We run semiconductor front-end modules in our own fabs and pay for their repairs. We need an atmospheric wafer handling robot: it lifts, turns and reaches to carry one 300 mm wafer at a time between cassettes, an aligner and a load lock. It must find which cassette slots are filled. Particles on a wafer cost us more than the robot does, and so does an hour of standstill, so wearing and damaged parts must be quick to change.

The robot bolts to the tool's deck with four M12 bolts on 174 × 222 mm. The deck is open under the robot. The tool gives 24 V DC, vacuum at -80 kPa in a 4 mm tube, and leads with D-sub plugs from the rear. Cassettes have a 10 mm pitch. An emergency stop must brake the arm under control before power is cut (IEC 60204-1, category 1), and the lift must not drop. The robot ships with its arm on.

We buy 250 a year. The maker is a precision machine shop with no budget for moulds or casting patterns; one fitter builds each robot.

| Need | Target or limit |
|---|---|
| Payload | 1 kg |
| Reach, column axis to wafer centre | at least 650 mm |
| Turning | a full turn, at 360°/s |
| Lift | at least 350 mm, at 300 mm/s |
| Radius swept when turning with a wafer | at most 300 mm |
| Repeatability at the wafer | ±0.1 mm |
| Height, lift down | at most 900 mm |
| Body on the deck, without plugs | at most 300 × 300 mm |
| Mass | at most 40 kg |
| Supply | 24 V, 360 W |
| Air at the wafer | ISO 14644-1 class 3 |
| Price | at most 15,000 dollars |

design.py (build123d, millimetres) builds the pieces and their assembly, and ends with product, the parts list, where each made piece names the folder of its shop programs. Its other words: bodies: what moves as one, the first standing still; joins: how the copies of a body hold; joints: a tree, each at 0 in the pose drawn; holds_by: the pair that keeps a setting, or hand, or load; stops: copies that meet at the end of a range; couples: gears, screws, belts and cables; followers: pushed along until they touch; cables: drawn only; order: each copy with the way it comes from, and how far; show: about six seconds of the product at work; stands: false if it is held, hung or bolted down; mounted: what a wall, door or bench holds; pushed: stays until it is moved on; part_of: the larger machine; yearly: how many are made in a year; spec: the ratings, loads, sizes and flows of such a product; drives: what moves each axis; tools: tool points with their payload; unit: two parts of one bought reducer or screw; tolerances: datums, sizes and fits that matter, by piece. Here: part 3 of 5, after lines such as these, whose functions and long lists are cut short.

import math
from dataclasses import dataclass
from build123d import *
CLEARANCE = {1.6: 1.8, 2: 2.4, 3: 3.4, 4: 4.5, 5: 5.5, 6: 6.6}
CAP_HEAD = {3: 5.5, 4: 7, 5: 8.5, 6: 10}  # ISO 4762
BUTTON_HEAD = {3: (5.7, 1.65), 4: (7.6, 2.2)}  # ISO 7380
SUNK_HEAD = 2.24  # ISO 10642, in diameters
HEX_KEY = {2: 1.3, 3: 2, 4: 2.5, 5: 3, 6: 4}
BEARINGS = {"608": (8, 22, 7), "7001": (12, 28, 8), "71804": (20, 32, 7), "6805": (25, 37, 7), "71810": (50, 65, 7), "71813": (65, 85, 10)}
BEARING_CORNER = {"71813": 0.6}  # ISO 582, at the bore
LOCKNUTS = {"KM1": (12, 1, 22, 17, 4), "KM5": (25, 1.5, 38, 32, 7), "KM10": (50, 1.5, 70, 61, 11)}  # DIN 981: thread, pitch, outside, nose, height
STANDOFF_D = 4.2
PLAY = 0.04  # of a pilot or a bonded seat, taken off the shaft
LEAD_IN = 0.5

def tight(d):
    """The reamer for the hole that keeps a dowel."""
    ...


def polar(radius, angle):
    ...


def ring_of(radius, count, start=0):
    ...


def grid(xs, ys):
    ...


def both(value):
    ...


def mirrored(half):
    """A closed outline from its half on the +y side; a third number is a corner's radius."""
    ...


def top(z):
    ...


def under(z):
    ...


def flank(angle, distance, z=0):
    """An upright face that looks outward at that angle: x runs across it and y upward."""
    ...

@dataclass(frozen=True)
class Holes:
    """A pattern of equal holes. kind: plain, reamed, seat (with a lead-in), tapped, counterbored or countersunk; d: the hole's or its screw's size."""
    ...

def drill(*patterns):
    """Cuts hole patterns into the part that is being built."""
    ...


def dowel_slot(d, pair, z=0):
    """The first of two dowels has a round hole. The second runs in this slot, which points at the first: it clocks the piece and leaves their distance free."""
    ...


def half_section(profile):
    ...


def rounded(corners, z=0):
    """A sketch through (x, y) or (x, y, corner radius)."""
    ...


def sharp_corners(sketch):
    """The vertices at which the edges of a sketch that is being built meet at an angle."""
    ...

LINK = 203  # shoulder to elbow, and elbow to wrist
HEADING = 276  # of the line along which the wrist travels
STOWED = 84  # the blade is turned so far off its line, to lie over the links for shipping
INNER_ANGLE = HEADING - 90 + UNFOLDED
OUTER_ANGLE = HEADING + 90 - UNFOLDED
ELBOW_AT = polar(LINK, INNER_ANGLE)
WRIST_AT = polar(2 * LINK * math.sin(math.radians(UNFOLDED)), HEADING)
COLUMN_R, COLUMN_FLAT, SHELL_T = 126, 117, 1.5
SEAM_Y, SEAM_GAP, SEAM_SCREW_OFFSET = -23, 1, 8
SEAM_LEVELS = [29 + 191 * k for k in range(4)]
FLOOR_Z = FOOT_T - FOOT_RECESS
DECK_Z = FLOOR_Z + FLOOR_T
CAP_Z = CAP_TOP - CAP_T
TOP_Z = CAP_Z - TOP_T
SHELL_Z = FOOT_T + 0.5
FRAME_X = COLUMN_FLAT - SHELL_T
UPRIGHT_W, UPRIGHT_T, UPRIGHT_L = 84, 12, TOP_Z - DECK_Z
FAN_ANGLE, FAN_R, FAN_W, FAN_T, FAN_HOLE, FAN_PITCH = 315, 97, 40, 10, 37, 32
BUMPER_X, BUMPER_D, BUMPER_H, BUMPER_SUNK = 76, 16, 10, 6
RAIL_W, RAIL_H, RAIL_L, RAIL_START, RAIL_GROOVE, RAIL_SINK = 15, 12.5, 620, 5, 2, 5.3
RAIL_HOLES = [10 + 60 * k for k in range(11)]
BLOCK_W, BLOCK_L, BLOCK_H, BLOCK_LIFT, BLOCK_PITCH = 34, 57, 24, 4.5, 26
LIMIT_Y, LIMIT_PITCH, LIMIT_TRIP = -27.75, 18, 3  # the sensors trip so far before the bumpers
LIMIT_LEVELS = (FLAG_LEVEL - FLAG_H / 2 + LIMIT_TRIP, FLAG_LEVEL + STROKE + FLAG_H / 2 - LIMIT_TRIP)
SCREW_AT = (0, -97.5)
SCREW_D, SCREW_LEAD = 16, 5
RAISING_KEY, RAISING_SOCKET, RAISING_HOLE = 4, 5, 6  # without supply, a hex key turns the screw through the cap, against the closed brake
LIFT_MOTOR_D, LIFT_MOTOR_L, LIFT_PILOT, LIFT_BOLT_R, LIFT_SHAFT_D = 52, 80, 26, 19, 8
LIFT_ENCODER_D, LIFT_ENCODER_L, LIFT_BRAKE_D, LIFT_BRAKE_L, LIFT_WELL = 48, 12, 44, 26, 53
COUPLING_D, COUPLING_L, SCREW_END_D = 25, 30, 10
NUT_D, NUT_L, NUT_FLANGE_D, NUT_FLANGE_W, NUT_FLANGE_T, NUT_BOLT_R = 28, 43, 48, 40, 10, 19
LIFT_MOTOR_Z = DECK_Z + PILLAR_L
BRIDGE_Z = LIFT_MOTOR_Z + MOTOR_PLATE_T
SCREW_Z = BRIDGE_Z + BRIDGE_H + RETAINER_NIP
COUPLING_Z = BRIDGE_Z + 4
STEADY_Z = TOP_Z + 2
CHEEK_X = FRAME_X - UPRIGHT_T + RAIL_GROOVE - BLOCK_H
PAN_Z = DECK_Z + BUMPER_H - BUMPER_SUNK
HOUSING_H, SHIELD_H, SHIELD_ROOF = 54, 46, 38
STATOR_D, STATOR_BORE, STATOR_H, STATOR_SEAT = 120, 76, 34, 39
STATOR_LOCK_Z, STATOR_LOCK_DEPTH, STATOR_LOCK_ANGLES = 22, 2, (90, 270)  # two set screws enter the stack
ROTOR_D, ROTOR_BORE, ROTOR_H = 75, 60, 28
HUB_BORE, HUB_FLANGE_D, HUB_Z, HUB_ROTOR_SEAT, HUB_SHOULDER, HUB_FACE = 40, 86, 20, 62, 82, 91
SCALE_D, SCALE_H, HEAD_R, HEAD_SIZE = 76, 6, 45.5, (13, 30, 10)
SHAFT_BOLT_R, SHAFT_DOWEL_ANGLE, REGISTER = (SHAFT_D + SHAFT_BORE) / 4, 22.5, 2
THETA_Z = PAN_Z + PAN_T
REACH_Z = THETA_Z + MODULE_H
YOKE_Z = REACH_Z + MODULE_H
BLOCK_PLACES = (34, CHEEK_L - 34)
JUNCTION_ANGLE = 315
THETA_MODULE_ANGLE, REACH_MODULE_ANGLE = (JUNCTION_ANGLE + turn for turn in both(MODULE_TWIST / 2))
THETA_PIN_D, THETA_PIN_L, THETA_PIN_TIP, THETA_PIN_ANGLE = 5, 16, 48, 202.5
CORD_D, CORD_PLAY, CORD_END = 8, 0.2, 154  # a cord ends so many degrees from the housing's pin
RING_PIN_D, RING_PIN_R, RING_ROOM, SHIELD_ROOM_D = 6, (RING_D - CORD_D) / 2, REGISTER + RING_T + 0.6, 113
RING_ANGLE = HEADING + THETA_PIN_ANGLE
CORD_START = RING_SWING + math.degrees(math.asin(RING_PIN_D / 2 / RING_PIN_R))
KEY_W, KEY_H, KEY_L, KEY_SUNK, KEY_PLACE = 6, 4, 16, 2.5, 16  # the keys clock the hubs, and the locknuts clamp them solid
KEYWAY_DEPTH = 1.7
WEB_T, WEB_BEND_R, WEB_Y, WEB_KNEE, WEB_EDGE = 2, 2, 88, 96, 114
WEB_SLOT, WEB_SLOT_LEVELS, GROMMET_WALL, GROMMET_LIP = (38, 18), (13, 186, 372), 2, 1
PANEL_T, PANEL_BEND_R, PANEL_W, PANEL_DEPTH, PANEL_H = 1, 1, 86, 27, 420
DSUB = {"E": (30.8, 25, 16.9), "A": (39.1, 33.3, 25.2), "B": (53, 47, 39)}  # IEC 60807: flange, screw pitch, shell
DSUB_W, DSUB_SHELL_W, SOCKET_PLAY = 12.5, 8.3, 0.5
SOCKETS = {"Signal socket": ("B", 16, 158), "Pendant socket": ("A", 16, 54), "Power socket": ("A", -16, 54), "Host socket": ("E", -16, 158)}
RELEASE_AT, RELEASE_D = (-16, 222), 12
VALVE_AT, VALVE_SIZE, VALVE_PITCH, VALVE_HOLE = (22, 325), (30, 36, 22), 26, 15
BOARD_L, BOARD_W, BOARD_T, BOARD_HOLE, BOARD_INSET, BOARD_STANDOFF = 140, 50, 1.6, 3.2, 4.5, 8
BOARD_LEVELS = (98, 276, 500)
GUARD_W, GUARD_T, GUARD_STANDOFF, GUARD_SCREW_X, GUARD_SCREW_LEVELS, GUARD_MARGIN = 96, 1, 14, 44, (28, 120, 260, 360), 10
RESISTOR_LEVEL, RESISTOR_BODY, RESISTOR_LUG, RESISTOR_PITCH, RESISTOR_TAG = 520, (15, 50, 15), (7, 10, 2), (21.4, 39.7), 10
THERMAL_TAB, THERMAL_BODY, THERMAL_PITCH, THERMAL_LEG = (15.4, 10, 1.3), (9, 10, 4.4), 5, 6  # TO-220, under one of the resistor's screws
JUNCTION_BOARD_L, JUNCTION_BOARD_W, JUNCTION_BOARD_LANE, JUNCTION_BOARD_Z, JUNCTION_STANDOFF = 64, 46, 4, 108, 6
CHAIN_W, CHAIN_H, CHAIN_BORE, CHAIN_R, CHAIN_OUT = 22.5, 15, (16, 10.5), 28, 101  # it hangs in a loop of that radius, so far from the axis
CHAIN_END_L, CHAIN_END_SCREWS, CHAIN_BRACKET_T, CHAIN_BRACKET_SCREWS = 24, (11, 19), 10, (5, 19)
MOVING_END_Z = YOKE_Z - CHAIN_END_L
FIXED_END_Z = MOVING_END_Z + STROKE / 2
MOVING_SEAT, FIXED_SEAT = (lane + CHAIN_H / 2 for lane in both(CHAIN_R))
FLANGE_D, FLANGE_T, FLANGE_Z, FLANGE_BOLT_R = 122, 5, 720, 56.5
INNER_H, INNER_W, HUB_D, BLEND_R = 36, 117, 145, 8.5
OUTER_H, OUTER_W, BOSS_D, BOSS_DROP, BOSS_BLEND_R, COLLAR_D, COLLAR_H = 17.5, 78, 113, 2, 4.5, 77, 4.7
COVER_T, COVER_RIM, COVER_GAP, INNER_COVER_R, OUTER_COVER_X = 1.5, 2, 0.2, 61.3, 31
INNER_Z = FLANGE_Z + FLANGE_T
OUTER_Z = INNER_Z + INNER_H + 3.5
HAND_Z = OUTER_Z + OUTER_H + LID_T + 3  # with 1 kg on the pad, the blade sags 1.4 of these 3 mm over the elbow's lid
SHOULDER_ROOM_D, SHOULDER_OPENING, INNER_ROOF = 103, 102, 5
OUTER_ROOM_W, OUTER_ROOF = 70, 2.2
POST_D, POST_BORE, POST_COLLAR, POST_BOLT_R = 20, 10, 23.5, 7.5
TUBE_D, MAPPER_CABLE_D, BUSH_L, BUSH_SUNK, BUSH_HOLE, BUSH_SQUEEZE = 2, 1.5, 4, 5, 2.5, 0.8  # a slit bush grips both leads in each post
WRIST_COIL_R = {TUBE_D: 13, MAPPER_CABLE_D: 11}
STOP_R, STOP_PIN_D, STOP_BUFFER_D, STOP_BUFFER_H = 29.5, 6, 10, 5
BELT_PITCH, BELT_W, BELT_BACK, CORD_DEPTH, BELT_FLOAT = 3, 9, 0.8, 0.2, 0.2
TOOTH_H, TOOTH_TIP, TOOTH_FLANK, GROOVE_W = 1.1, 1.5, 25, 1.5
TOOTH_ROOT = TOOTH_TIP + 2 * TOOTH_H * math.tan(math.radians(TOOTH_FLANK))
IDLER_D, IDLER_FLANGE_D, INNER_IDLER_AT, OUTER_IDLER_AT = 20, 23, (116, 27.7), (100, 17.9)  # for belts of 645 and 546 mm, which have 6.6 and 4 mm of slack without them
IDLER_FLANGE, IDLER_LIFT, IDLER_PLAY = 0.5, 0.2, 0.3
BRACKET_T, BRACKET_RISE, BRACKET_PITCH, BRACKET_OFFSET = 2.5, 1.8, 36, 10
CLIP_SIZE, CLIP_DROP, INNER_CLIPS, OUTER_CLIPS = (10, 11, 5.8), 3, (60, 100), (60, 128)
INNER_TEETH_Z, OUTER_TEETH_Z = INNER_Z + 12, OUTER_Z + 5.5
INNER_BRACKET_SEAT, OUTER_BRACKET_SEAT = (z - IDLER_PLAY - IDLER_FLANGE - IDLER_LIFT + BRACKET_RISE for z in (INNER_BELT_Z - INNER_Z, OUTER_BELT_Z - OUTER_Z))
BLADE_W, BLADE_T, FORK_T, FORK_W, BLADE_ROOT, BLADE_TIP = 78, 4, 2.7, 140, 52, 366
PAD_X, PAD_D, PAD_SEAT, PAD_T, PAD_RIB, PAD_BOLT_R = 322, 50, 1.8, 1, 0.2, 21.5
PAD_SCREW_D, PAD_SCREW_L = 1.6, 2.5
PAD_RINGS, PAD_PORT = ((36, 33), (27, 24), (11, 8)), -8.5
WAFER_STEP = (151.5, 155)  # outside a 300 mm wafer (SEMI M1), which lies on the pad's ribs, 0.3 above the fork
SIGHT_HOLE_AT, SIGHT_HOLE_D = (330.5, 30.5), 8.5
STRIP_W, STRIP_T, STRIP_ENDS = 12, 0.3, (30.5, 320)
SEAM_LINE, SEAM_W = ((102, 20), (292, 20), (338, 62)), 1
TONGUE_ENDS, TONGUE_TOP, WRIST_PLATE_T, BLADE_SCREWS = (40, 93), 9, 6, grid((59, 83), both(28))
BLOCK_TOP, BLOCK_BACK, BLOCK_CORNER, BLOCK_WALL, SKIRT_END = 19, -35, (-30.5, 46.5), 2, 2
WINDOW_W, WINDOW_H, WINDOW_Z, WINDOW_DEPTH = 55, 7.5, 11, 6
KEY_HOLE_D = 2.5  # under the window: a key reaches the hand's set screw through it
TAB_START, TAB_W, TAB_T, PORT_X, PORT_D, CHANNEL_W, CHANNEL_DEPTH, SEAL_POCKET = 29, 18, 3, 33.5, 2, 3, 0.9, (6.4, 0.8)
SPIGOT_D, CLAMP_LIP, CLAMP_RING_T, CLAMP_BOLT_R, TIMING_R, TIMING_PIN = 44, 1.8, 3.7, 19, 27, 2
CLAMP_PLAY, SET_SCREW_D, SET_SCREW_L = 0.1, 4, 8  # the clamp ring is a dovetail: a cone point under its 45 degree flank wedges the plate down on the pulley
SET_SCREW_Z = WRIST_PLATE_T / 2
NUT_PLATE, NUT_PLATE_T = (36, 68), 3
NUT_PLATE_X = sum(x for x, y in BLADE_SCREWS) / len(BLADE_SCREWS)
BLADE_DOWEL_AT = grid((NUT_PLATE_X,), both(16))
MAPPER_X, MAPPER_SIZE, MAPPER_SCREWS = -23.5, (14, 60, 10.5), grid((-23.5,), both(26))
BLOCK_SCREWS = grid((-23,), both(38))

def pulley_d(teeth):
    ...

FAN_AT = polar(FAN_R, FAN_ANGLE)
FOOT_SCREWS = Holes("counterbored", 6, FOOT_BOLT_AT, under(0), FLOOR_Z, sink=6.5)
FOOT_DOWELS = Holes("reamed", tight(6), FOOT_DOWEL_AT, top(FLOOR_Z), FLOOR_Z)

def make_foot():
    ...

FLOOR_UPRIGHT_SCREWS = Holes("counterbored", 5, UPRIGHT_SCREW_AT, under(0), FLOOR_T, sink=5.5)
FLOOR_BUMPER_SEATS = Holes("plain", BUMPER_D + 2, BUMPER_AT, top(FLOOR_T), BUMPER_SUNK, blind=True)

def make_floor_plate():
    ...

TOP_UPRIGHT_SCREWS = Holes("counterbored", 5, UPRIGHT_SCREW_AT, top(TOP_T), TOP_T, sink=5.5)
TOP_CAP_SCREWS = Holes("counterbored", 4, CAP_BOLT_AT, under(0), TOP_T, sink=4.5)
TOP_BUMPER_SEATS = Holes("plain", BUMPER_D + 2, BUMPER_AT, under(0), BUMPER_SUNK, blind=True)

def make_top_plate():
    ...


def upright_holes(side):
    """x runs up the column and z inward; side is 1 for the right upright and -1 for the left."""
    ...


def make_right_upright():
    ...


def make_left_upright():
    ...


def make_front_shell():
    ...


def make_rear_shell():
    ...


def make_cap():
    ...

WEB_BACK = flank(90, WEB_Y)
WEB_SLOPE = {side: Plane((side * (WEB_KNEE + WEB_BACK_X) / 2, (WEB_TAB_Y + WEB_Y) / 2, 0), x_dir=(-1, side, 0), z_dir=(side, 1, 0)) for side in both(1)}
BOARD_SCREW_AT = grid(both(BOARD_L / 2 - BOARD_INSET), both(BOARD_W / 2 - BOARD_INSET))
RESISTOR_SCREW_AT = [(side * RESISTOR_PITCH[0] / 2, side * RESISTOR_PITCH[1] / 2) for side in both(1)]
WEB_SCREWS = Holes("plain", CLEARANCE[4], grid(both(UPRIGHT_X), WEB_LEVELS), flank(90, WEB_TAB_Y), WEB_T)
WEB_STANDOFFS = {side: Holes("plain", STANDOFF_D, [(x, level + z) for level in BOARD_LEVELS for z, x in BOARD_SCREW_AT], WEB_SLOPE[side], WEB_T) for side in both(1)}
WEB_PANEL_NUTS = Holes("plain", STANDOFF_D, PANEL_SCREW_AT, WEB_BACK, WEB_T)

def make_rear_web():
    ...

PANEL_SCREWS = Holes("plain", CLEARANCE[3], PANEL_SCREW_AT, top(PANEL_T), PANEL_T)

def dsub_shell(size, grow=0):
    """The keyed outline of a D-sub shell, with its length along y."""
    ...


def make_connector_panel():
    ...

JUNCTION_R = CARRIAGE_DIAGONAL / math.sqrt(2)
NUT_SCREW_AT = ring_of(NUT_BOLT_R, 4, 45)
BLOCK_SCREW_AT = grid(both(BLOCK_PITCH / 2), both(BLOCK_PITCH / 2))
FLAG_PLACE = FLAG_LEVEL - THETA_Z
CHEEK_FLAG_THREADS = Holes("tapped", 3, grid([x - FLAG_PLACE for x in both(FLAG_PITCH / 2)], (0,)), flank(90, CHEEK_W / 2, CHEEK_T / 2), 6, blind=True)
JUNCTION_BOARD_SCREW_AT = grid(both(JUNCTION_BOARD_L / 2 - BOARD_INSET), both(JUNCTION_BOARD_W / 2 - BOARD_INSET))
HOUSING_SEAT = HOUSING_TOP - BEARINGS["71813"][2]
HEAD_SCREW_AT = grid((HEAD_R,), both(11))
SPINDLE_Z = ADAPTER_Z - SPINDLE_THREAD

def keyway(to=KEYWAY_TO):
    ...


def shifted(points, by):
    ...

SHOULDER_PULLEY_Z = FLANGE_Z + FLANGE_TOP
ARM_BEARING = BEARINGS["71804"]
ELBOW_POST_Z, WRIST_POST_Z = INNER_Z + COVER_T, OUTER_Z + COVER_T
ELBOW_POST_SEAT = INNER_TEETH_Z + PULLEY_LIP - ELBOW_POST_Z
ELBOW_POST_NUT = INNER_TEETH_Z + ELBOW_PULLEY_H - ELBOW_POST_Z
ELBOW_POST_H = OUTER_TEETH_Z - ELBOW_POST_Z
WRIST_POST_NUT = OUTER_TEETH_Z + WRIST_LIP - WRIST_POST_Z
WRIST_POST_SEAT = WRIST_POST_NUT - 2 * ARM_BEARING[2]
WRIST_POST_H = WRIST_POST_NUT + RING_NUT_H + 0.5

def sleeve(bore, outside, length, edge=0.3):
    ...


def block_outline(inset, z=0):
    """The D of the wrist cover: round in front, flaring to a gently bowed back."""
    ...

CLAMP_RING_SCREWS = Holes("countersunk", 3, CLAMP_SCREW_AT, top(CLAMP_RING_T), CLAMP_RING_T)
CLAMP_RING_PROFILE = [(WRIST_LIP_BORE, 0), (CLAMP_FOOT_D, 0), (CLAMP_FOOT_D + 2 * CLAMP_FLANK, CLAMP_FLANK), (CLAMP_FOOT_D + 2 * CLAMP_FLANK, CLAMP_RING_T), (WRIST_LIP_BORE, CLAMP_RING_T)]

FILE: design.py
def make_clamp_ring():
    with BuildPart() as part:
        revolve(half_section(CLAMP_RING_PROFILE), Axis.Z)
        drill(CLAMP_RING_SCREWS)
    return part.part


BLOCK_THREADS = Holes("tapped", 3, BLOCK_SCREWS, under(WRIST_PLATE_T), 7, blind=True)
BLOCK_KEY_HOLE = Holes("plain", KEY_HOLE_D, [(0, SET_SCREW_Z)], flank(180, -BLOCK_BACK), BLOCK_WALL + 0.1)
BLOCK_EDGE = 1


def skirt_relief():
    """The cover sits on the plate, and its skirt hides the plate's back."""
    with BuildSketch() as relief:
        add(block_outline(BLOCK_WALL))
        with Locations((SKIRT_END - 1.6, 0)):
            Rectangle(BLADE_W / 2 + 8, BLADE_W + 20, align=(Align.MIN, Align.CENTER))
    return relief.sketch


def mapper_room():
    with BuildSketch() as room:
        add(block_outline(BLOCK_WALL))
        with Locations(*[(x - 10.5, y + math.copysign(10.5, y)) for x, y in BLOCK_SCREWS]):
            RectangleRounded(30, 30, 4.5, mode=Mode.SUBTRACT)
        fillet(sharp_corners(room), 2.2)
    return room.sketch


def mapper_window():
    with BuildSketch(flank(180, -BLOCK_BACK, WINDOW_Z)) as window:
        RectangleRounded(WINDOW_W, WINDOW_H, 1.6)
    return window.sketch


def make_wrist_cover():
    with BuildPart() as part:
        extrude(block_outline(0), BLOCK_TOP)
        fillet(part.faces().sort_by(Axis.Z)[-1].edges(), BLOCK_EDGE)
        extrude(skirt_relief(), WRIST_PLATE_T, mode=Mode.SUBTRACT)
        extrude(mapper_room(), BLOCK_TOP - BLOCK_WALL, mode=Mode.SUBTRACT)
        extrude(mapper_window(), -WINDOW_DEPTH, mode=Mode.SUBTRACT)
        drill(BLOCK_THREADS, BLOCK_KEY_HOLE)
    return part.part


PAD_SCREW_AT = ring_of(PAD_BOLT_R, 4, 45)
BLADE_ROOT_SCREWS = Holes("plain", CLEARANCE[3], BLADE_SCREWS, under(0), BLADE_T)
BLADE_DOWEL = Holes("reamed", 3, BLADE_DOWEL_AT[:1], under(0), BLADE_T)
BLADE_PORTS = Holes("plain", PORT_D, [(PORT_X, 0), (PAD_X + PAD_PORT, 0)], under(0), BLADE_T)
BLADE_PAD_THREADS = Holes("tapped", PAD_SCREW_D, shifted(PAD_SCREW_AT, (PAD_X, 0)), top(PAD_SEAT), PAD_SEAT)
BLADE_SIGHT_HOLES = Holes("plain", SIGHT_HOLE_D, grid(SIGHT_HOLE_AT[:1], both(SIGHT_HOLE_AT[1])), under(0), BLADE_T)
BLADE_OUTLINE = [
    (TAB_START, TAB_W / 2, 3.5), (BLADE_ROOT, TAB_W / 2, 3.2), (BLADE_ROOT, BLADE_W / 2), (305, BLADE_W / 2, 12), (340, FORK_W / 2, 14),
    (BLADE_TIP, FORK_W / 2, 2), (BLADE_TIP, 66, 2), (359, 60, 2), (348.5, 60, 3.2),
]


def strip_outline(gap):
    with BuildSketch() as strip, Locations((sum(STRIP_ENDS) / 2, 0)):
        SlotOverall(STRIP_ENDS[1] - STRIP_ENDS[0] - 2 * gap, STRIP_W - 2 * gap)
    return strip.sketch


def vacuum_channel():
    with BuildSketch() as channel, Locations(((PORT_X + PAD_X + PAD_PORT) / 2, 0)):
        SlotCenterToCenter(PAD_X + PAD_PORT - PORT_X, CHANNEL_W)
    return channel.sketch


def make_blade():
    near, far = WAFER_STEP
    with BuildPart() as part:
        extrude(rounded(mirrored(BLADE_OUTLINE)), BLADE_T)
        with BuildSketch(Plane.XZ), Locations((PAD_X, 0)):
            Polygon((0, FORK_T), (near, FORK_T), (far, BLADE_T), (0, BLADE_T), align=None)
        revolve(axis=Axis((PAD_X, 0, 0), (0, 0, 1)), mode=Mode.SUBTRACT)
        with BuildSketch(top(PAD_SEAT)), Locations((PAD_X, 0)):
            Circle((PAD_D + COVER_GAP) / 2)
        extrude(amount=BLADE_T, mode=Mode.SUBTRACT)
        with Locations((BLADE_ROOT, 0, TAB_T)):
            Box(BLADE_ROOT, BLADE_W, BLADE_T, align=(Align.MAX, Align.CENTER, Align.MIN), mode=Mode.SUBTRACT)
        with BuildSketch(top(TAB_T)), Locations((PORT_X, 0)):
            Circle(SEAL_POCKET[0] / 2)
        extrude(amount=-SEAL_POCKET[1], mode=Mode.SUBTRACT)
        extrude(strip_outline(0), STRIP_T, mode=Mode.SUBTRACT)
        extrude(vacuum_channel(), CHANNEL_DEPTH, mode=Mode.SUBTRACT)
        with BuildSketch():
            for a, b in zip(SEAM_LINE, SEAM_LINE[1:]):
                SlotCenterPoint(((a[0] + b[0]) / 2, (a[1] + b[1]) / 2), b, SEAM_W)
            mirror(about=Plane.XZ)
        extrude(amount=STRIP_T, mode=Mode.SUBTRACT)
        extrude(dowel_slot(BLADE_DOWEL.d, BLADE_DOWEL_AT), BLADE_T, mode=Mode.SUBTRACT)
        drill(BLADE_ROOT_SCREWS, BLADE_DOWEL, BLADE_PORTS, BLADE_PAD_THREADS, BLADE_SIGHT_HOLES)
    return part.part


def make_foil_strip():
    with BuildPart() as part:
        extrude(strip_outline(0.1), STRIP_T)
    return part.part


BLADE_CLAMP_DOWELS = Holes("reamed", tight(3), shifted(BLADE_DOWEL_AT, (-NUT_PLATE_X, 0)), top(NUT_PLATE_T), NUT_PLATE_T)
BLADE_CLAMP_THREADS = Holes("tapped", 3, shifted(BLADE_SCREWS, (-NUT_PLATE_X, 0)), top(NUT_PLATE_T), NUT_PLATE_T)


def make_blade_clamp():
    with BuildPart() as part:
        with BuildSketch():
            RectangleRounded(*NUT_PLATE, 4)
        extrude(amount=NUT_PLATE_T)
        drill(BLADE_CLAMP_THREADS, BLADE_CLAMP_DOWELS)
    return part.part


PAD_SCREWS = Holes("countersunk", PAD_SCREW_D, PAD_SCREW_AT, top(PAD_T), PAD_T)
PAD_PORT_HOLE = Holes("plain", PORT_D, [(PAD_PORT, 0)], top(PAD_T), PAD_T)
PAD_VENT_W = 2.6


def pad_ribs():
    """The outer rib seals on the wafer; the inner ones carry it, and the vacuum passes through gaps in them."""
    with BuildSketch() as ribs:
        for outside, inside in PAD_RINGS:
            Circle(outside / 2)
            Circle(inside / 2, mode=Mode.SUBTRACT)
        Rectangle(PAD_RINGS[1][0] / 2 + 1, PAD_VENT_W, align=(Align.MAX, Align.CENTER), mode=Mode.SUBTRACT)
    return ribs.sketch


def make_vacuum_pad():
    with BuildPart() as part:
        Cylinder(PAD_D / 2, PAD_T, align=(Align.CENTER, Align.CENTER, Align.MIN))
        extrude(Pos(0, 0, PAD_T) * pad_ribs(), PAD_RIB)
        drill(PAD_SCREWS, PAD_PORT_HOLE)
    return part.part


# ---------------------------------------------------------------- Circuit boards

BOARD_SCREWS = Holes("plain", BOARD_HOLE, BOARD_SCREW_AT, top(BOARD_T), BOARD_T)
JUNCTION_BOARD_SCREWS = Holes("plain", BOARD_HOLE, JUNCTION_BOARD_SCREW_AT, top(BOARD_T), BOARD_T)


def bare_board(length, width, screws):
    with BuildPart() as part:
        Box(length, width, BOARD_T, align=(Align.CENTER, Align.CENTER, Align.MIN))
        drill(screws)
    return part.part


def make_amplifier_board():
    return bare_board(BOARD_L, BOARD_W, BOARD_SCREWS)


def make_processor_board():
    return bare_board(BOARD_L, BOARD_W, BOARD_SCREWS)


def make_interface_board():
    return bare_board(BOARD_L, BOARD_W, BOARD_SCREWS)


def make_power_board():
    return bare_board(BOARD_L, BOARD_W, BOARD_SCREWS)


def make_junction_board():
    return bare_board(JUNCTION_BOARD_L, JUNCTION_BOARD_W, JUNCTION_BOARD_SCREWS)


# ---------------------------------------------------------------- Bought parts

UP = (Align.CENTER, Align.CENTER, Align.MIN)
DOWN = (Align.CENTER, Align.CENTER, Align.MAX)


def hex_socket(across_flats, z):
    with BuildSketch(top(z)) as socket:
        RegularPolygon(across_flats / 2, 6, major_radius=False)
    return socket.sketch


def make_screw(name):
    """A socket screw by its name, such as ISO4762 M4x12."""
    standard, size = name.split(" M")
    d, length = (float(v) for v in size.split("x"))
    shank = [(0, -length), (d, -length, 0.1 * d)]
    if standard == "ISO4762":
        head, key = [(d, 0), (CAP_HEAD[d], 0), (CAP_HEAD[d], d, 0.1 * d), (0, d)], HEX_KEY[d + 1] if d < 6 else 5
    elif standard == "ISO7380":
        across, high = BUTTON_HEAD[d]
        head, key = [(d, 0), (across, 0), (across, 0.15 * high), (0.9 * across, 0.4 * high), (0.41 * across, high), (0, high)], HEX_KEY[d]
    elif standard == "ISO10642":
        head, key = [(d, -(SUNK_HEAD - 1) * d / 2), (SUNK_HEAD * d, 0), (0, 0)], HEX_KEY[d]
    else:
        head, key = [(d, 0), (0, 0)], 0.45 * d
    with BuildPart() as part:
        revolve(half_section(shank + head), Axis.Z)
        extrude(hex_socket(key, head[-1][1]), -0.4 * d, mode=Mode.SUBTRACT)
    return part.part


def turned(profile):
    with BuildPart() as part:
        revolve(half_section(profile), Axis.Z)
    return part.part


def make_pad_screw():
    d = PAD_SCREW_D
    with BuildPart() as part:
        revolve(half_section([(0, -PAD_SCREW_L), (d, -PAD_SCREW_L, 0.1 * d), (d, -(SUNK_HEAD - 1) * d / 2), (SUNK_HEAD * d, 0), (0, 0)]), Axis.Z)
        Box(SUNK_HEAD * d, 0.5, 0.4, align=DOWN, mode=Mode.SUBTRACT)
    return part.part


def make_hand_set_screw():
    d, length = SET_SCREW_D, SET_SCREW_L
    with BuildPart() as part:
        revolve(half_section([(0, -length), (d, d / 2 - length), (d, 0, 0.1 * d), (0, 0)]), Axis.Z)
        extrude(hex_socket(2, 0), -2.5, mode=Mode.SUBTRACT)
    return part.part


def make_dowel(d, length):
    return turned([(0, 0), (d, 0, 0.1 * d), (d, length, 0.1 * d), (0, length)])


def make_inner_ring(name):
    bore, outside, width = BEARINGS[name]
    rim, corner = bore + min(0.32 * (outside - bore), 5), BEARING_CORNER.get(name, 0.1)
    return turned([(bore, 0, corner), (rim, 0, 0.1), (rim, width, 0.1), (bore, width, corner)])


def make_outer_ring(name):
    """With its balls, cage and shields."""
    bore, outside, width = BEARINGS[name]
    return turned(sleeve(bore + min(0.32 * (outside - bore), 5) + 0.5, outside, width, 0.1))


def make_locknut(name):
    thread, pitch, outside, nose, height = LOCKNUTS[name]
    with BuildPart() as part:
        revolve(half_section([(thread, 0), (nose, 0), (outside, height / 3), (outside, height), (thread, height)]), Axis.Z)
        with PolarLocations(outside / 2, 4):
            Box(4, 4, height, align=UP, mode=Mode.SUBTRACT)
    return part.part


def make_standoff(length):
    return turned([(3, 0), (STANDOFF_D, 0), (STANDOFF_D, length), (3, length)])


def make_clinch_nut():
    return turned([(3, -0.9), (STANDOFF_D, -0.9), (STANDOFF_D, 0), (6.3, 0), (6.3, 1.5), (3, 1.5)])


def make_grommet():
    with BuildPart() as part:
        for grow, low, high in ((0, -WEB_T, 0), (GROMMET_WALL, 0, GROMMET_LIP), (GROMMET_WALL, -WEB_T - GROMMET_LIP, -WEB_T)):
            with BuildSketch(top(low)):
                SlotOverall(*[size + 2 * grow for size in WEB_SLOT])
                SlotOverall(*[size - 2 * GROMMET_WALL for size in WEB_SLOT], mode=Mode.SUBTRACT)
            extrude(amount=high - low)
    return part.part


def make_key():
    with BuildPart() as part:
        with BuildSketch():
            SlotOverall(KEY_L, KEY_W, rotation=90)
        extrude(amount=KEY_H)
    return part.part


def make_bumper():
    return turned([(0, -BUMPER_H), (BUMPER_D, -BUMPER_H, 0.5), (BUMPER_D, 0), (0, 0)])


def rail_section(play):
    half = [(RAIL_W / 2, 0), (RAIL_W / 2, 4), (RAIL_W / 2 - 2, 6), (RAIL_W / 2 - 2, 7.5), (RAIL_W / 2, 9.5), (RAIL_W / 2, RAIL_H - 1), (RAIL_W / 2 - 1, RAIL_H)]
    with BuildSketch(Plane.YZ) as section:
        Polygon(*half, *[(-y, z) for y, z in reversed(half)], align=None)
        if play:
            offset(amount=play, kind=Kind.INTERSECTION)
    return section.sketch


RAIL_SCREWS = Holes("counterbored", 4, grid(RAIL_HOLES, (0,)), top(RAIL_H), RAIL_H, sink=RAIL_SINK)
BLOCK_TAPS = Holes("tapped", 4, BLOCK_SCREW_AT, top(BLOCK_H), 6, blind=True)


def make_rail():
    with BuildPart() as part:
        extrude(rail_section(0), RAIL_L, dir=(1, 0, 0))
        drill(RAIL_SCREWS)
    return part.part


def make_guide_block():
    with BuildPart() as part:
        with Locations((0, 0, BLOCK_LIFT)):
            Box(40, BLOCK_W, BLOCK_H - BLOCK_LIFT, align=UP)
            Box(BLOCK_L, BLOCK_W - 1, BLOCK_H - BLOCK_LIFT - 0.5, align=UP)
        extrude(rail_section(0.03), BLOCK_L, both=True, mode=Mode.SUBTRACT)
        drill(BLOCK_TAPS)
    return part.part


FIXED_PAIR = 2 * BEARINGS["7001"][2]
SCREW_THREAD_L = 8
SCREW_TAIL = COUPLING_Z + COUPLING_L - 13 - SCREW_Z


def make_ball_screw():
    journal, steady, end = BEARINGS["7001"][0], BEARINGS["608"][0], STEADY_Z - SCREW_Z
    neck = -FIXED_PAIR - SCREW_THREAD_L
    with BuildPart() as part:
        revolve(half_section([
            (0, SCREW_TAIL), (SCREW_END_D, SCREW_TAIL, LEAD_IN), (SCREW_END_D, neck), (journal, neck, LEAD_IN), (journal, 0), (SCREW_D, 0), (SCREW_D, end - 5, 1),
            (12, end - 5), (12, end), (steady, end), (steady, end + 7.5, LEAD_IN), (0, end + 7.5),
        ]), Axis.Z)
        extrude(hex_socket(RAISING_KEY, end + 7.5), -RAISING_SOCKET, mode=Mode.SUBTRACT)
    return part.part


NUT_TAPS = Holes("tapped", 5, NUT_SCREW_AT + ring_of(NUT_BOLT_R, 2), top(0), NUT_FLANGE_T)  # DIN 69051 form B, ordered with its flange tapped


def make_ball_nut():
    with BuildPart() as part:
        with BuildSketch():
            Circle(NUT_FLANGE_D / 2)
            Rectangle(NUT_FLANGE_D, NUT_FLANGE_W, mode=Mode.INTERSECT)
        extrude(amount=-NUT_FLANGE_T)
        Cylinder(NUT_D / 2, NUT_L, align=DOWN)
        Hole(SCREW_D / 2 + 0.05)
        drill(NUT_TAPS)
    return part.part


LIFT_MOTOR_TAPS = Holes("tapped", 4, ring_of(LIFT_BOLT_R, 4, 45), top(0), 8, blind=True)
LIFT_TAIL = LIFT_MOTOR_L + LIFT_ENCODER_L + LIFT_BRAKE_L
LIFT_ROTOR_D = 26


def make_lift_motor():
    bore = LIFT_SHAFT_D + 0.06
    with BuildPart() as part:
        revolve(half_section([
            (bore, -LIFT_MOTOR_L), (LIFT_MOTOR_D, -LIFT_MOTOR_L, 1), (LIFT_MOTOR_D, 0, LEAD_IN), (LIFT_PILOT - PLAY, 0), (LIFT_PILOT - PLAY, 2, 0.3), (bore, 2),
            (bore, -12), (LIFT_ROTOR_D + 1, -12), (LIFT_ROTOR_D + 1, 10 - LIFT_MOTOR_L), (bore, 10 - LIFT_MOTOR_L),
        ]), Axis.Z)
        drill(LIFT_MOTOR_TAPS)
    return part.part


def make_lift_rotor():
    low, high = 10.05 - LIFT_MOTOR_L, -12.05
    return turned([(0, 2 - LIFT_TAIL), (LIFT_SHAFT_D, 2 - LIFT_TAIL), (LIFT_SHAFT_D, low), (LIFT_ROTOR_D, low), (LIFT_ROTOR_D, high), (LIFT_SHAFT_D, high), (LIFT_SHAFT_D, 25, LEAD_IN), (0, 25)])


def make_lift_encoder():
    return turned(sleeve(LIFT_SHAFT_D + 0.2, LIFT_ENCODER_D, LIFT_ENCODER_L, 0.5))


def make_lift_brake():
    return turned(sleeve(LIFT_SHAFT_D + 0.2, LIFT_BRAKE_D, LIFT_BRAKE_L, 0.5))


def make_coupling():
    folds = [(d, 10 + 2 * k + z) for k in range(5) for d, z in ((COUPLING_D - 5, 0), (COUPLING_D - 1, 1))]
    outside = [(COUPLING_D, 0, LEAD_IN), (COUPLING_D, 10), *folds, (COUPLING_D - 5, 20), (COUPLING_D, 20), (COUPLING_D, COUPLING_L, LEAD_IN)]
    return turned([(LIFT_SHAFT_D, 0), *outside, (SCREW_END_D, COUPLING_L), (SCREW_END_D, COUPLING_L / 2), (LIFT_SHAFT_D, COUPLING_L / 2)])


def make_stator():
    """The stack of laminations, with the windings' heads above and below it."""
    outside, bore = STATOR_D, STATOR_BORE
    with BuildPart() as part:
        revolve(half_section([
            (bore + 3, 0, 1), (outside - 6, 0, 1), (outside - 6, 3), (outside, 3, 0.3), (outside, STATOR_H, 0.3), (outside - 6, STATOR_H), (outside - 6, STATOR_H + 3, 1),
            (bore + 7, STATOR_H + 3, 1), (bore + 7, STATOR_H - 2), (bore, STATOR_H - 2), (bore, 5), (bore + 3, 5),
        ]), Axis.Z)
        drill(*[Holes("plain", 4.2, [(0, STATOR_LOCK_Z - STATOR_SEAT + STATOR_H)], flank(angle, outside / 2), STATOR_LOCK_DEPTH) for angle in STATOR_LOCK_ANGLES])
    return part.part


def make_rotor():
    with BuildPart() as part:
        revolve(half_section(sleeve(ROTOR_BORE, ROTOR_D, ROTOR_H)), Axis.Z)
        with PolarLocations(ROTOR_D / 2, 20):
            Box(5, 1.5, ROTOR_H, align=UP, mode=Mode.SUBTRACT)
        extrude(keyway(ROTOR_BORE / 2 + KEYWAY_DEPTH), ROTOR_H, mode=Mode.SUBTRACT)
    return part.part


def make_encoder_ring():
    bore = BEARINGS["71810"][0] + PLAY
    return turned([(bore, 0), (SCALE_D, 0, 0.3), (SCALE_D, SCALE_H - 2, 0.3), (bore + 4.5, SCALE_H - 2), (bore + 4.5, SCALE_H), (bore, SCALE_H)])


HEAD_SCREWS = Holes("plain", CLEARANCE[3], shifted(HEAD_SCREW_AT, (-HEAD_R, 0)), under(-HEAD_SIZE[2]), HEAD_SIZE[2])


def make_encoder_head():
    with BuildPart() as part:
        Box(*HEAD_SIZE, align=DOWN)
        fillet(part.edges().filter_by(Axis.Z), 2)
        drill(HEAD_SCREWS)
    return part.part


FAN_SCREWS = Holes("plain", CLEARANCE[3], grid(both(FAN_PITCH / 2), both(FAN_PITCH / 2)), top(FAN_T), FAN_T)


def make_fan():
    with BuildPart() as part:
        with BuildSketch():
            RectangleRounded(FAN_W, FAN_W, 3)
            Circle(FAN_HOLE / 2, mode=Mode.SUBTRACT)
            Circle(10)
            with PolarLocations(14, 7):
                Rectangle(12, 2, rotation=25)
        extrude(amount=FAN_T)
        drill(FAN_SCREWS)
    return part.part


LIMIT_SCREWS = Holes("plain", CLEARANCE[3], grid(both(LIMIT_PITCH / 2), (0,)), top(3), 3)


def make_limit_sensor():
    with BuildPart() as part:
        Box(LIMIT_PITCH + 8, 20, 3, align=UP)
        with Locations(*grid((0,), both(4.25))):
            Box(6, 4, 16, align=UP)
        drill(LIMIT_SCREWS)
    return part.part


def dsub_taps(size):
    return Holes("tapped", 3, grid((0,), both(DSUB[size][1] / 2)), top(0), 5)

def make_socket(size, contacts):
    """A D-sub connector: its flange lies behind the panel, and its shell reaches through."""
    flange, pitch, shell_l = DSUB[size]
    with BuildPart() as part:
        Box(DSUB_W, flange, 1, align=DOWN)
        with Locations(*dsub_taps(size).at):
            Box(5.5, 5.5, 5, align=DOWN)
        extrude(dsub_shell(size), 6)
        extrude(dsub_shell(size), -8)
        with Locations(top(6)):
            if contacts > 3:
                with Locations(*[(1.42 - 2.84 * (k % 2), 1.385 * (k - contacts // 2)) for k in range(contacts)]):
                    Hole(0.55, 4)
            else:
                with GridLocations(0, 6.9, 1, contacts):
                    Hole(2.4, 5)
        drill(dsub_taps(size))
    return part.part


def make_jack_screw():
    with BuildPart() as part:
        extrude(hex_socket(4.75, 0), 5)
        Cylinder(1.5, 5, align=DOWN)
        with Locations(top(5)):
            Hole(1.2, 4)
    return part.part


def make_release_button():
    return turned([(0, -12), (RELEASE_D, -12), (RELEASE_D, 0), (15, 0), (15, 2, 0.8), (9, 2), (9, 3.5, 0.5), (0, 3.5)])


def make_button_nut():
    with BuildPart() as part:
        extrude(hex_socket(14, 0), -2.5)
        Hole(RELEASE_D / 2)
    return part.part


VALVE_TAPS = Holes("tapped", 3, grid((0,), both(VALVE_PITCH / 2)), under(0), 6, blind=True)
VALVE_INLET = Plane((-VALVE_SIZE[0] / 2 + 6, -VALVE_SIZE[1] / 2, VALVE_SIZE[2] / 2 + 2), x_dir=(1, 0, 0), z_dir=(0, -1, 0))
VALVE_INLET_TAP = Holes("tapped", 5, [(0, 0)], VALVE_INLET, 5, blind=True)


def make_valve():
    with BuildPart() as part:
        Box(*VALVE_SIZE, align=UP)
        chamfer(part.faces().sort_by(Axis.Z)[-1].edges(), 1)
        Cylinder(3, 4, align=DOWN)
        drill(VALVE_TAPS, VALVE_INLET_TAP)
    return part.part


def make_inlet_fitting():
    with BuildPart() as part:
        extrude(hex_socket(10, 0), 6)
        revolve(half_section([(0, -4), (5, -4, LEAD_IN), (5, 0), (9.5, 0), (9.5, 17, LEAD_IN), (0, 17)]), Axis.Z)
        with Locations(top(17)):
            CounterBoreHole(1, 2, 14)
    return part.part


BARB_Z = 5


def make_barb_elbow():
    with BuildPart() as part:
        extrude(hex_socket(4.4, 0), 2)
        Cylinder(2.2, BARB_Z + 2, align=UP)
        Cylinder(1.5, 3, align=DOWN)
        with Locations(flank(180, 0, BARB_Z)):
            Cylinder(0.75, 7, align=UP)
            Cylinder(0.45, 7, align=UP, mode=Mode.SUBTRACT)
        with Locations(top(BARB_Z + 0.8)):
            Cylinder(0.75, BARB_Z + 4, align=DOWN, mode=Mode.SUBTRACT)
    return part.part


def make_o_ring():
    with BuildPart() as part:
        Torus(2.5, 0.5)
    return part.part


MAPPER_HOLES = Holes("counterbored", 3, shifted(MAPPER_SCREWS, (-MAPPER_X, 0)), top(MAPPER_SIZE[2]), MAPPER_SIZE[2], sink=3.2)
MAPPER_FACE = flank(180, MAPPER_SIZE[0] / 2, WINDOW_Z - WRIST_PLATE_T)
FACE_RECESS, LENS_BAY, SLIT_BAY, SLIT = 0.5, (16.5, 21), (-11.5, 11), (-14.5, 4, 1.8)  # a bay: its middle and its width
LENS_AT, EYE_AT = [(x, 0, -FACE_RECESS) for x in (12, 20)], (-22, 0)


def make_mapper():
    with BuildPart() as part:
        Box(*MAPPER_SIZE, align=UP)
        chamfer(part.edges().filter_by(Axis.Z), 1.5)
        with BuildSketch(MAPPER_FACE):
            for middle, width in (LENS_BAY, SLIT_BAY):
                with Locations((middle, 0)):
                    Rectangle(width, 6.5)
            with Locations((SLIT[0], 0)):
                SlotOverall(*SLIT[1:], rotation=90, mode=Mode.SUBTRACT)
        extrude(amount=-FACE_RECESS, mode=Mode.SUBTRACT)
        drill(MAPPER_HOLES)
    return part.part


def make_mapper_lens():
    return turned([(0, 0), (5, 0), (5, 1.2, 0.8), (0, 1.2)])


def make_mapper_eye():
    with BuildPart() as part:
        Box(7, 5.5, 0.6, align=UP)
    return part.part


def make_idler():
    """A flanged ball-bearing roller on an M3 stud."""
    low, high = IDLER_LIFT + IDLER_FLANGE, IDLER_LIFT + IDLER_FLANGE + BELT_W + 2 * IDLER_PLAY
    with BuildPart() as part:
        revolve(half_section([
            (0, -BRACKET_T), (3, -BRACKET_T, 0.3), (3, 0), (8, 0), (8, IDLER_LIFT), (IDLER_FLANGE_D, IDLER_LIFT), (IDLER_FLANGE_D, low), (IDLER_D, low),
            (IDLER_D, high), (IDLER_FLANGE_D, high), (IDLER_FLANGE_D, high + IDLER_FLANGE), (0, high + IDLER_FLANGE),
        ]), Axis.Z)
        extrude(hex_socket(2.5, high + IDLER_FLANGE), -3, mode=Mode.SUBTRACT)
    return part.part


def make_cable_clip():
    with BuildPart() as part:
        Box(*CLIP_SIZE, align=DOWN)
        with BuildSketch(Plane.YZ), Locations((0, -CLIP_DROP)):
            SlotOverall(4.8, 2.4)
            Rectangle(1.2, CLIP_SIZE[2], align=(Align.CENTER, Align.MAX))
        extrude(amount=CLIP_SIZE[0], both=True, mode=Mode.SUBTRACT)
    return part.part


def make_lead_bush():
    """The tube's hole lies toward +y."""
    with BuildPart() as part:
        with BuildSketch():
            Circle((POST_BORE + BUSH_SQUEEZE) / 2)
            for side, d in ((1, TUBE_D), (-1, MAPPER_CABLE_D)):
                with Locations((0, side * BUSH_HOLE)):
                    Circle(d / 2, mode=Mode.SUBTRACT)
                    Rectangle(POST_BORE, 0.1, rotation=side * 90, align=(Align.MIN, Align.CENTER), mode=Mode.SUBTRACT)
        extrude(amount=-BUSH_L)
    return part.part


CHAIN_WALL = (CHAIN_H - CHAIN_BORE[1]) / 2
CHAIN_END_HOLES = Holes("countersunk", 3, grid((0,), CHAIN_END_SCREWS), top(CHAIN_WALL), CHAIN_WALL)


def make_chain_end():
    """An end link of the energy chain; the leads are tied to it."""
    along = (Align.CENTER, Align.MIN, Align.MIN)
    with BuildPart() as part:
        Box(CHAIN_W, CHAIN_END_L, CHAIN_H, align=along)
        with Locations((0, 0, CHAIN_WALL)):
            Box(CHAIN_BORE[0], CHAIN_END_L, CHAIN_BORE[1], align=along, mode=Mode.SUBTRACT)
        with Locations((0, 6, CHAIN_WALL)):
            Box(CHAIN_BORE[0], CHAIN_END_L, CHAIN_H, align=along, mode=Mode.SUBTRACT)
        drill(CHAIN_END_HOLES)
    return part.part


RESISTOR_SCREWS = Holes("plain", CLEARANCE[3], RESISTOR_SCREW_AT, top(RESISTOR_LUG[2]), RESISTOR_LUG[2])


def make_braking_resistor():
    with BuildPart() as part:
        Box(*RESISTOR_BODY, align=UP)
        with Locations(*RESISTOR_SCREW_AT):
            Box(*RESISTOR_LUG, align=UP)
        with Locations((0, 0, RESISTOR_BODY[2] / 2)):
            Cylinder(1, RESISTOR_BODY[1] + 2 * RESISTOR_TAG, rotation=(90, 0, 0))
        drill(RESISTOR_SCREWS)
    return part.part


THERMAL_TIP = 12.6  # from the screw to the end of the case


def make_thermal_switch():
    with BuildPart() as part:
        with Locations((THERMAL_TIP, 0)):
            for size in (THERMAL_TAB, THERMAL_BODY):
                Box(*size, align=(Align.MAX, Align.CENTER, Align.MIN))
        with Locations(*[(THERMAL_TIP, y, THERMAL_BODY[2] / 2) for y in both(THERMAL_PITCH / 2)]):
            Box(THERMAL_LEG, 0.9, 0.5, align=(Align.MIN, Align.CENTER, Align.CENTER))
        Hole(CLEARANCE[3] / 2)
    return part.part


def make_stop_buffer():
    return turned(sleeve(STOP_PIN_D, STOP_BUFFER_D, STOP_BUFFER_H))


def make_stop_cord():
    with BuildPart() as part:
        with BuildSketch(Plane.XZ), Locations((RING_PIN_R, 0)):
            Circle(CORD_D / 2)
        revolve(axis=Axis.Z, revolution_arc=CORD_END - CORD_START)
    return part.part


def belt_spans(wheels, out):
    """The straight runs (start, end, outward normal) round wheels (centre, radius); an idler on the belt's back has a negative radius."""
    spans = []
    for (a, ra), (b, rb) in zip(wheels, wheels[1:] + wheels[:1]):
        normal = Vector(*polar(1, math.degrees(math.atan2((b - a).Y, (b - a).X) + math.acos((ra - rb) / (b - a).length))))
        spans.append((a + normal * (ra + out), b + normal * (rb + out), normal))
    return spans


def make_belt(first_teeth, second_teeth, idler_at):
    idlers = [(Vector(idler_at[0], side * idler_at[1]), -IDLER_D / 2 - BELT_BACK) for side in (1, -1)]
    wheels = [(Vector(0, 0), pulley_d(first_teeth) / 2), idlers[0], (Vector(LINK, 0), pulley_d(second_teeth) / 2), idlers[1]]
    with BuildPart() as part:
        with BuildSketch():
            for out, mode in ((BELT_BACK, Mode.ADD), (0, Mode.SUBTRACT)):
                spans = belt_spans(wheels, out)
                with BuildLine():
                    for (start, end, normal), (following, _, _) in zip(spans, spans[1:] + spans[:1]):
                        Line(start, end)
                        TangentArc(end, following, tangent=end - start)
                make_face(mode=mode)
            runs = [(start, (end - start).normalized(), math.degrees(math.atan2(normal.Y, normal.X)), (end - start).length) for start, end, normal in spans]
            with Locations(*[Location(start + way * s, angle) for start, way, angle, length in runs for s in range(12, int(length) - 10, BELT_PITCH)]):
                Polygon(*mirrored([(BELT_BACK / 2, TOOTH_ROOT / 2), (0, TOOTH_ROOT / 2), (-TOOTH_H, TOOTH_TIP / 2)]), align=None)
        extrude(amount=BELT_W)
    return part.part


# ---------------------------------------------------------------- Where the pieces stand

FLIP = Rot(180, 0, 0)
FLOOR, TOP, CAP = Pos(0, 0, FLOOR_Z), Pos(0, 0, TOP_Z), Pos(0, 0, CAP_Z)
SIDES = (Rot(0, 0, 0), Rot(0, 0, 180))  # right, left
UPRIGHTS = [side * Location(Plane((FRAME_X, 0, DECK_Z), x_dir=(0, 0, 1), z_dir=(-1, 0, 0))) for side in SIDES]
RAILS = [place * Pos(RAIL_START, 0, UPRIGHT_T - RAIL_GROOVE) for place in UPRIGHTS]
BLOCKS = [place * Pos(THETA_Z - DECK_Z + x, 0, UPRIGHT_T - RAIL_GROOVE) for place in UPRIGHTS for x in BLOCK_PLACES]
CHEEKS = [side * Location(Plane((CHEEK_X, 0, THETA_Z), x_dir=(0, 0, 1), z_dir=(-1, 0, 0))) for side in SIDES]
LIMITS = [UPRIGHTS[1] * Pos(z - DECK_Z, -LIMIT_Y, UPRIGHT_T) for z in LIMIT_LEVELS]
FLAG = CHEEKS[1] * CHEEK_FLAG_THREADS.face.location * Pos(-FLAG_PLACE, 0) * Rot(0, 0, 90)
FAN = Pos(*FAN_AT, DECK_Z) * Rot(0, 0, FAN_ANGLE)
WEB = Pos(0, 0, DECK_Z)
PANEL = WEB * WEB_BACK.location
VALVE = PANEL * Pos(*VALVE_AT, PANEL_T)
BOARDS = {side: [WEB * WEB_SLOPE[side].location * Pos(0, z, BOARD_STANDOFF - WEB_T) * Rot(0, 0, 90) for z in BOARD_LEVELS] for side in both(1)}
GUARD, RESISTOR = PANEL * Pos(0, 0, -GUARD_STANDOFF) * Rot(0, 180, 0), PANEL * Pos(0, RESISTOR_LEVEL)
THERMAL_SWITCH = RESISTOR * Pos(*RESISTOR_SCREW_AT[1], RESISTOR_LUG[2])
CHAIN_ENDS = [flank(JUNCTION_ANGLE - 90, -seat, z).location * Pos(CHAIN_OUT, 0) for seat, z in ((FIXED_SEAT, FIXED_END_Z), (MOVING_SEAT, MOVING_END_Z))]
MOTOR_PLATE, BRIDGE, SCREW = (Pos(*SCREW_AT, z) for z in (LIFT_MOTOR_Z, BRIDGE_Z, SCREW_Z))
FIXED_BEARINGS = [SCREW * Pos(0, 0, -FIXED_PAIR / k) for k in (1, 2)]
YOKE, PAN, NUT = Pos(0, 0, YOKE_Z), Pos(0, 0, PAN_Z), Pos(*SCREW_AT, YOKE_Z)
JUNCTION = flank(JUNCTION_ANGLE, JUNCTION_R, PAN_Z).location
JUNCTION_BOARD = JUNCTION * Pos(JUNCTION_BOARD_LANE, JUNCTION_BOARD_Z, JUNCTION_STANDOFF) * Rot(0, 0, 90)
SHIELDS = [Pos(0, 0, z) * Rot(0, 0, angle) for z, angle in ((REACH_Z, REACH_MODULE_ANGLE), (THETA_Z, THETA_MODULE_ANGLE))]  # reach, theta
HOUSINGS = [place * Pos(0, 0, SHIELD_H) for place in SHIELDS]
HEADS = [place * Pos(HEAD_R, 0, SHIELD_ROOF) for place in SHIELDS]
HUBS = [Pos(0, 0, z + HUB_Z) * Rot(0, 0, angle) for z, angle in ((REACH_Z, INNER_ANGLE), (THETA_Z, HEADING))]
UPPER_BEARINGS = [place * Pos(0, 0, HOUSING_SEAT) for place in HOUSINGS]
LOWER_BEARINGS = [place * Pos(0, 0, SHIELD_ROOF) for place in SHIELDS]
STOP_RING = Pos(0, 0, REACH_Z + REGISTER) * Rot(0, 0, RING_ANGLE)
SPINDLE = Pos(0, 0, SPINDLE_Z) * Rot(0, 0, HEADING)
SHOULDER_PULLEY = Pos(0, 0, SHOULDER_PULLEY_Z) * Rot(0, 0, HEADING)
SHOULDER = Rot(0, 0, INNER_ANGLE)  # frames of the arm, at floor level
ELBOW = Pos(*ELBOW_AT) * Rot(0, 0, OUTER_ANGLE)
WRIST = Pos(*WRIST_AT) * Rot(0, 0, HEADING)
FLANGE, INNER, OUTER = SHOULDER * Pos(0, 0, FLANGE_Z), SHOULDER * Pos(0, 0, INNER_Z), ELBOW * Pos(0, 0, OUTER_Z)
ELBOW_POST, WRIST_POST = SHOULDER * Pos(LINK, 0, ELBOW_POST_Z), ELBOW * Pos(LINK, 0, WRIST_POST_Z)
ELBOW_PULLEY, WRIST_PULLEY, POST_PULLEY = ELBOW * Pos(0, 0, INNER_TEETH_Z), WRIST * Pos(0, 0, OUTER_TEETH_Z), ELBOW_POST * Pos(0, 0, ELBOW_POST_H)
TRAY = POST_PULLEY * Pos(0, 0, BELT_W)
BUSHES = [ELBOW_POST * Pos(0, 0, ELBOW_POST_H - BUSH_SUNK) * Rot(0, 0, 135), WRIST_POST * Pos(0, 0, WRIST_POST_H - BUSH_SUNK)]
ARM_BEARINGS = [
    ELBOW_POST * Pos(0, 0, ELBOW_POST_SEAT), ELBOW_POST * Pos(0, 0, ELBOW_POST_NUT - ARM_BEARING[2]),
    WRIST_POST * Pos(0, 0, WRIST_POST_SEAT), WRIST_POST * Pos(0, 0, WRIST_POST_NUT - ARM_BEARING[2]),
]
BRACKETS = [
    link * Pos(x, 0, seat - BRACKET_RISE - BRACKET_T) * side * Pos(0, y)
    for link, (x, y), seat in ((INNER, INNER_IDLER_AT, INNER_BRACKET_SEAT), (OUTER, OUTER_IDLER_AT, OUTER_BRACKET_SEAT)) for side in SIDES
]
CLIPS = [link * Pos(x, 0, roof) for link, roof, places in ((INNER, INNER_H - INNER_ROOF, INNER_CLIPS), (OUTER, OUTER_H - OUTER_ROOF, OUTER_CLIPS)) for x in places]
HAND = WRIST * Pos(0, 0, HAND_Z) * Rot(0, 0, -STOWED)
CLAMP_RING, BLADE_CLAMP = WRIST * Pos(0, 0, HAND_Z + CLAMP_LIP), HAND * Pos(NUT_PLATE_X, 0, -NUT_PLATE_T)
MAPPER, PAD = HAND * Pos(MAPPER_X, 0, WRIST_PLATE_T), HAND * Pos(PAD_X, 0, PAD_SEAT)
BARB_TURN = math.degrees(math.asin(WRIST_COIL_R[TUBE_D] / PORT_X))  # the barb points along a tangent of the tube's coil
BARB = HAND * Pos(PORT_X, 0, WRIST_PLATE_T) * Rot(0, 0, -BARB_TURN)

SCREWS = {
    "Foot screw": "ISO4762 M6x16", "Frame screw": "ISO4762 M5x16", "Pillar screw": "ISO4762 M6x16", "Rail screw": "ISO4762 M4x16", "Cap screw": "ISO4762 M4x12",
    "Shell screw": "ISO7380 M4x8", "Web screw": "ISO7380 M4x8", "Panel screw": "ISO7380 M3x5", "Valve screw": "ISO7380 M3x6", "Board screw": "ISO7380 M3x6",
    "Chain screw": "ISO10642 M3x8", "Fan screw": "ISO4762 M3x16", "Sensor screw": "ISO7380 M3x8", "Flag screw": "ISO7380 M3x6", "Junction screw": "ISO7380 M3x6",
    "Motor screw": "ISO4762 M4x10", "Bridge screw": "ISO4762 M6x45", "Retainer screw": "ISO4762 M4x10", "Nut screw": "ISO4762 M5x16", "Block screw": "ISO4762 M4x10",
    "Cheek screw": "ISO4762 M5x16", "Pan screw": "ISO4762 M5x16", "Tie screw": "ISO4762 M5x100", "Head screw": "ISO4762 M3x16", "Hub screw": "ISO10642 M3x16",
    "Flange screw": "ISO4762 M3x12", "Link screw": "ISO4762 M4x35", "Elbow post screw": "ISO10642 M3x16", "Wrist post screw": "ISO10642 M3x12", "Neck screw": "ISO10642 M3x12",
    "Bracket screw": "ISO7380 M3x8", "Tray screw": "ISO10642 M2x20", "Lid screw": "ISO10642 M2x6", "Cover screw": "ISO10642 M2x5", "Clamp ring screw": "ISO10642 M3x12",
    "Mapper screw": "ISO4762 M3x12", "Wrist cover screw": "ISO10642 M3x12", "Blade screw": "ISO10642 M3x12",
    "Chain bracket screw": "ISO7380 M3x8", "Anchor screw": "ISO10642 M4x20", "Guard screw": "ISO7380 M3x6", "Resistor screw": "ISO7380 M3x8", "Stator screw": "ISO4026 M4x12",
}
DOWELS = {
    "Foot dowel": (6, 16), "Frame dowel": (5, 14), "Bridge dowel": (4, 12), "Cheek dowel": (4, 12), "Shaft dowel": (3, 10), "Link dowel": (3, 10), "Neck dowel": (3, 8),
    "Timing pin": (TIMING_PIN, 6), "Post dowel": (2, 8), "Blade dowel": (3, 10),
}
STOP_PINS = {"Theta pin": (THETA_PIN_D, THETA_PIN_L), "Ring pin": (RING_PIN_D, 18), "Stop pin": (STOP_PIN_D, 10), "Pulley pin": (STOP_PIN_D, 18)}  # hardened


def screws(name, holes, *places, lift=0):
    screw = make_screw(SCREWS[name])
    return [seat * screw for place in places for seat in holes.seats(place, lift)]


def dowels(name, holes, *places, inside):
    pin = make_dowel(*(DOWELS | STOP_PINS)[name])
    return [seat * pin for place in places for seat in holes.seats(place, -inside)]


def each(piece, places):
    return [place * piece for place in places]


if __name__ == "__main__":
    right = upright_holes(1)
    assembly = Compound(children=[
        Location() * make_foot(),  # Foot-1
        *screws("Foot screw", FOOT_SCREWS, Location()),  # Foot screw
        *dowels("Foot dowel", FOOT_DOWELS, Location(), inside=8),  # Foot dowel
        FLOOR * make_floor_plate(),  # Floor plate-1
        UPRIGHTS[0] * make_right_upright(),  # Right upright-1
        UPRIGHTS[1] * make_left_upright(),  # Left upright-1
        TOP * make_top_plate(),  # Top plate-1
        *screws("Frame screw", FLOOR_UPRIGHT_SCREWS, FLOOR),  # Frame screw
        *screws("Frame screw", TOP_UPRIGHT_SCREWS, TOP),  # Frame screw
        *dowels("Frame dowel", right["foot dowel"], *UPRIGHTS, inside=7),  # Frame dowel
        *dowels("Frame dowel", right["head dowel"], *UPRIGHTS, inside=7),  # Frame dowel
        CAP * make_cap(),  # Cap-1
        *screws("Cap screw", TOP_CAP_SCREWS, TOP),  # Cap screw
        Pos(0, 0, SHELL_Z) * SIDES[1] * make_front_shell(),  # Front shell-1
        Pos(0, 0, SHELL_Z) * make_rear_shell(),  # Rear shell-1
        *each(make_screw(SCREWS["Shell screw"]), [flank(90 - 90 * side, COLUMN_FLAT, z).location * Pos(side * (SEAM_Y + y), 0) for side in (1, -1) for z in SEAM_LEVELS for y in both(SEAM_SCREW_OFFSET)]),  # Shell screw
        *each(make_rail(), RAILS),  # Rail
        *screws("Rail screw", RAIL_SCREWS, *RAILS),  # Rail screw
        *each(make_bumper(), [seat * FLIP for seat in FLOOR_BUMPER_SEATS.seats(FLOOR, -BUMPER_SUNK) + TOP_BUMPER_SEATS.seats(TOP, -BUMPER_SUNK)]),  # Bumper
        *each(make_limit_sensor(), LIMITS),  # Limit sensor
        *screws("Sensor screw", LIMIT_SCREWS, *LIMITS),  # Sensor screw
        FAN * make_fan(),  # Fan-1
        *screws("Fan screw", FAN_SCREWS, FAN),  # Fan screw

        WEB * make_rear_web(),  # Rear web-1
        *screws("Web screw", WEB_SCREWS, WEB),  # Web screw
        *each(make_standoff(BOARD_STANDOFF), [seat for side in (1, -1) for seat in WEB_STANDOFFS[side].seats(WEB, -WEB_T)]),  # Web standoff
        *each(make_clinch_nut(), [seat * FLIP for seat in WEB_PANEL_NUTS.seats(WEB, -WEB_T)]),  # Panel nut
        *each(make_grommet(), [WEB * WEB_SLOPE[side].location * Pos(0, level) for side in (1, -1) for level in WEB_SLOT_LEVELS]),  # Grommet
        *each(make_amplifier_board(), BOARDS[1]),  # Amplifier board
        BOARDS[-1][0] * make_interface_board(),  # Interface board-1
        BOARDS[-1][1] * make_power_board(),  # Power board-1
        BOARDS[-1][2] * make_processor_board(),  # Processor board-1
        *screws("Board screw", BOARD_SCREWS, *BOARDS[1], *BOARDS[-1]),  # Board screw
        PANEL * make_connector_panel(),  # Connector panel-1

        *screws("Panel screw", PANEL_SCREWS, PANEL),  # Panel screw
        PANEL * Pos(*SOCKETS["Signal socket"][1:]) * make_socket("B", 25),  # Signal socket-1
        PANEL * Pos(*SOCKETS["Pendant socket"][1:]) * make_socket("A", 15),  # Pendant socket-1
        PANEL * Pos(*SOCKETS["Power socket"][1:]) * make_socket("A", 3),  # Power socket-1
        PANEL * Pos(*SOCKETS["Host socket"][1:]) * make_socket("E", 9),  # Host socket-1
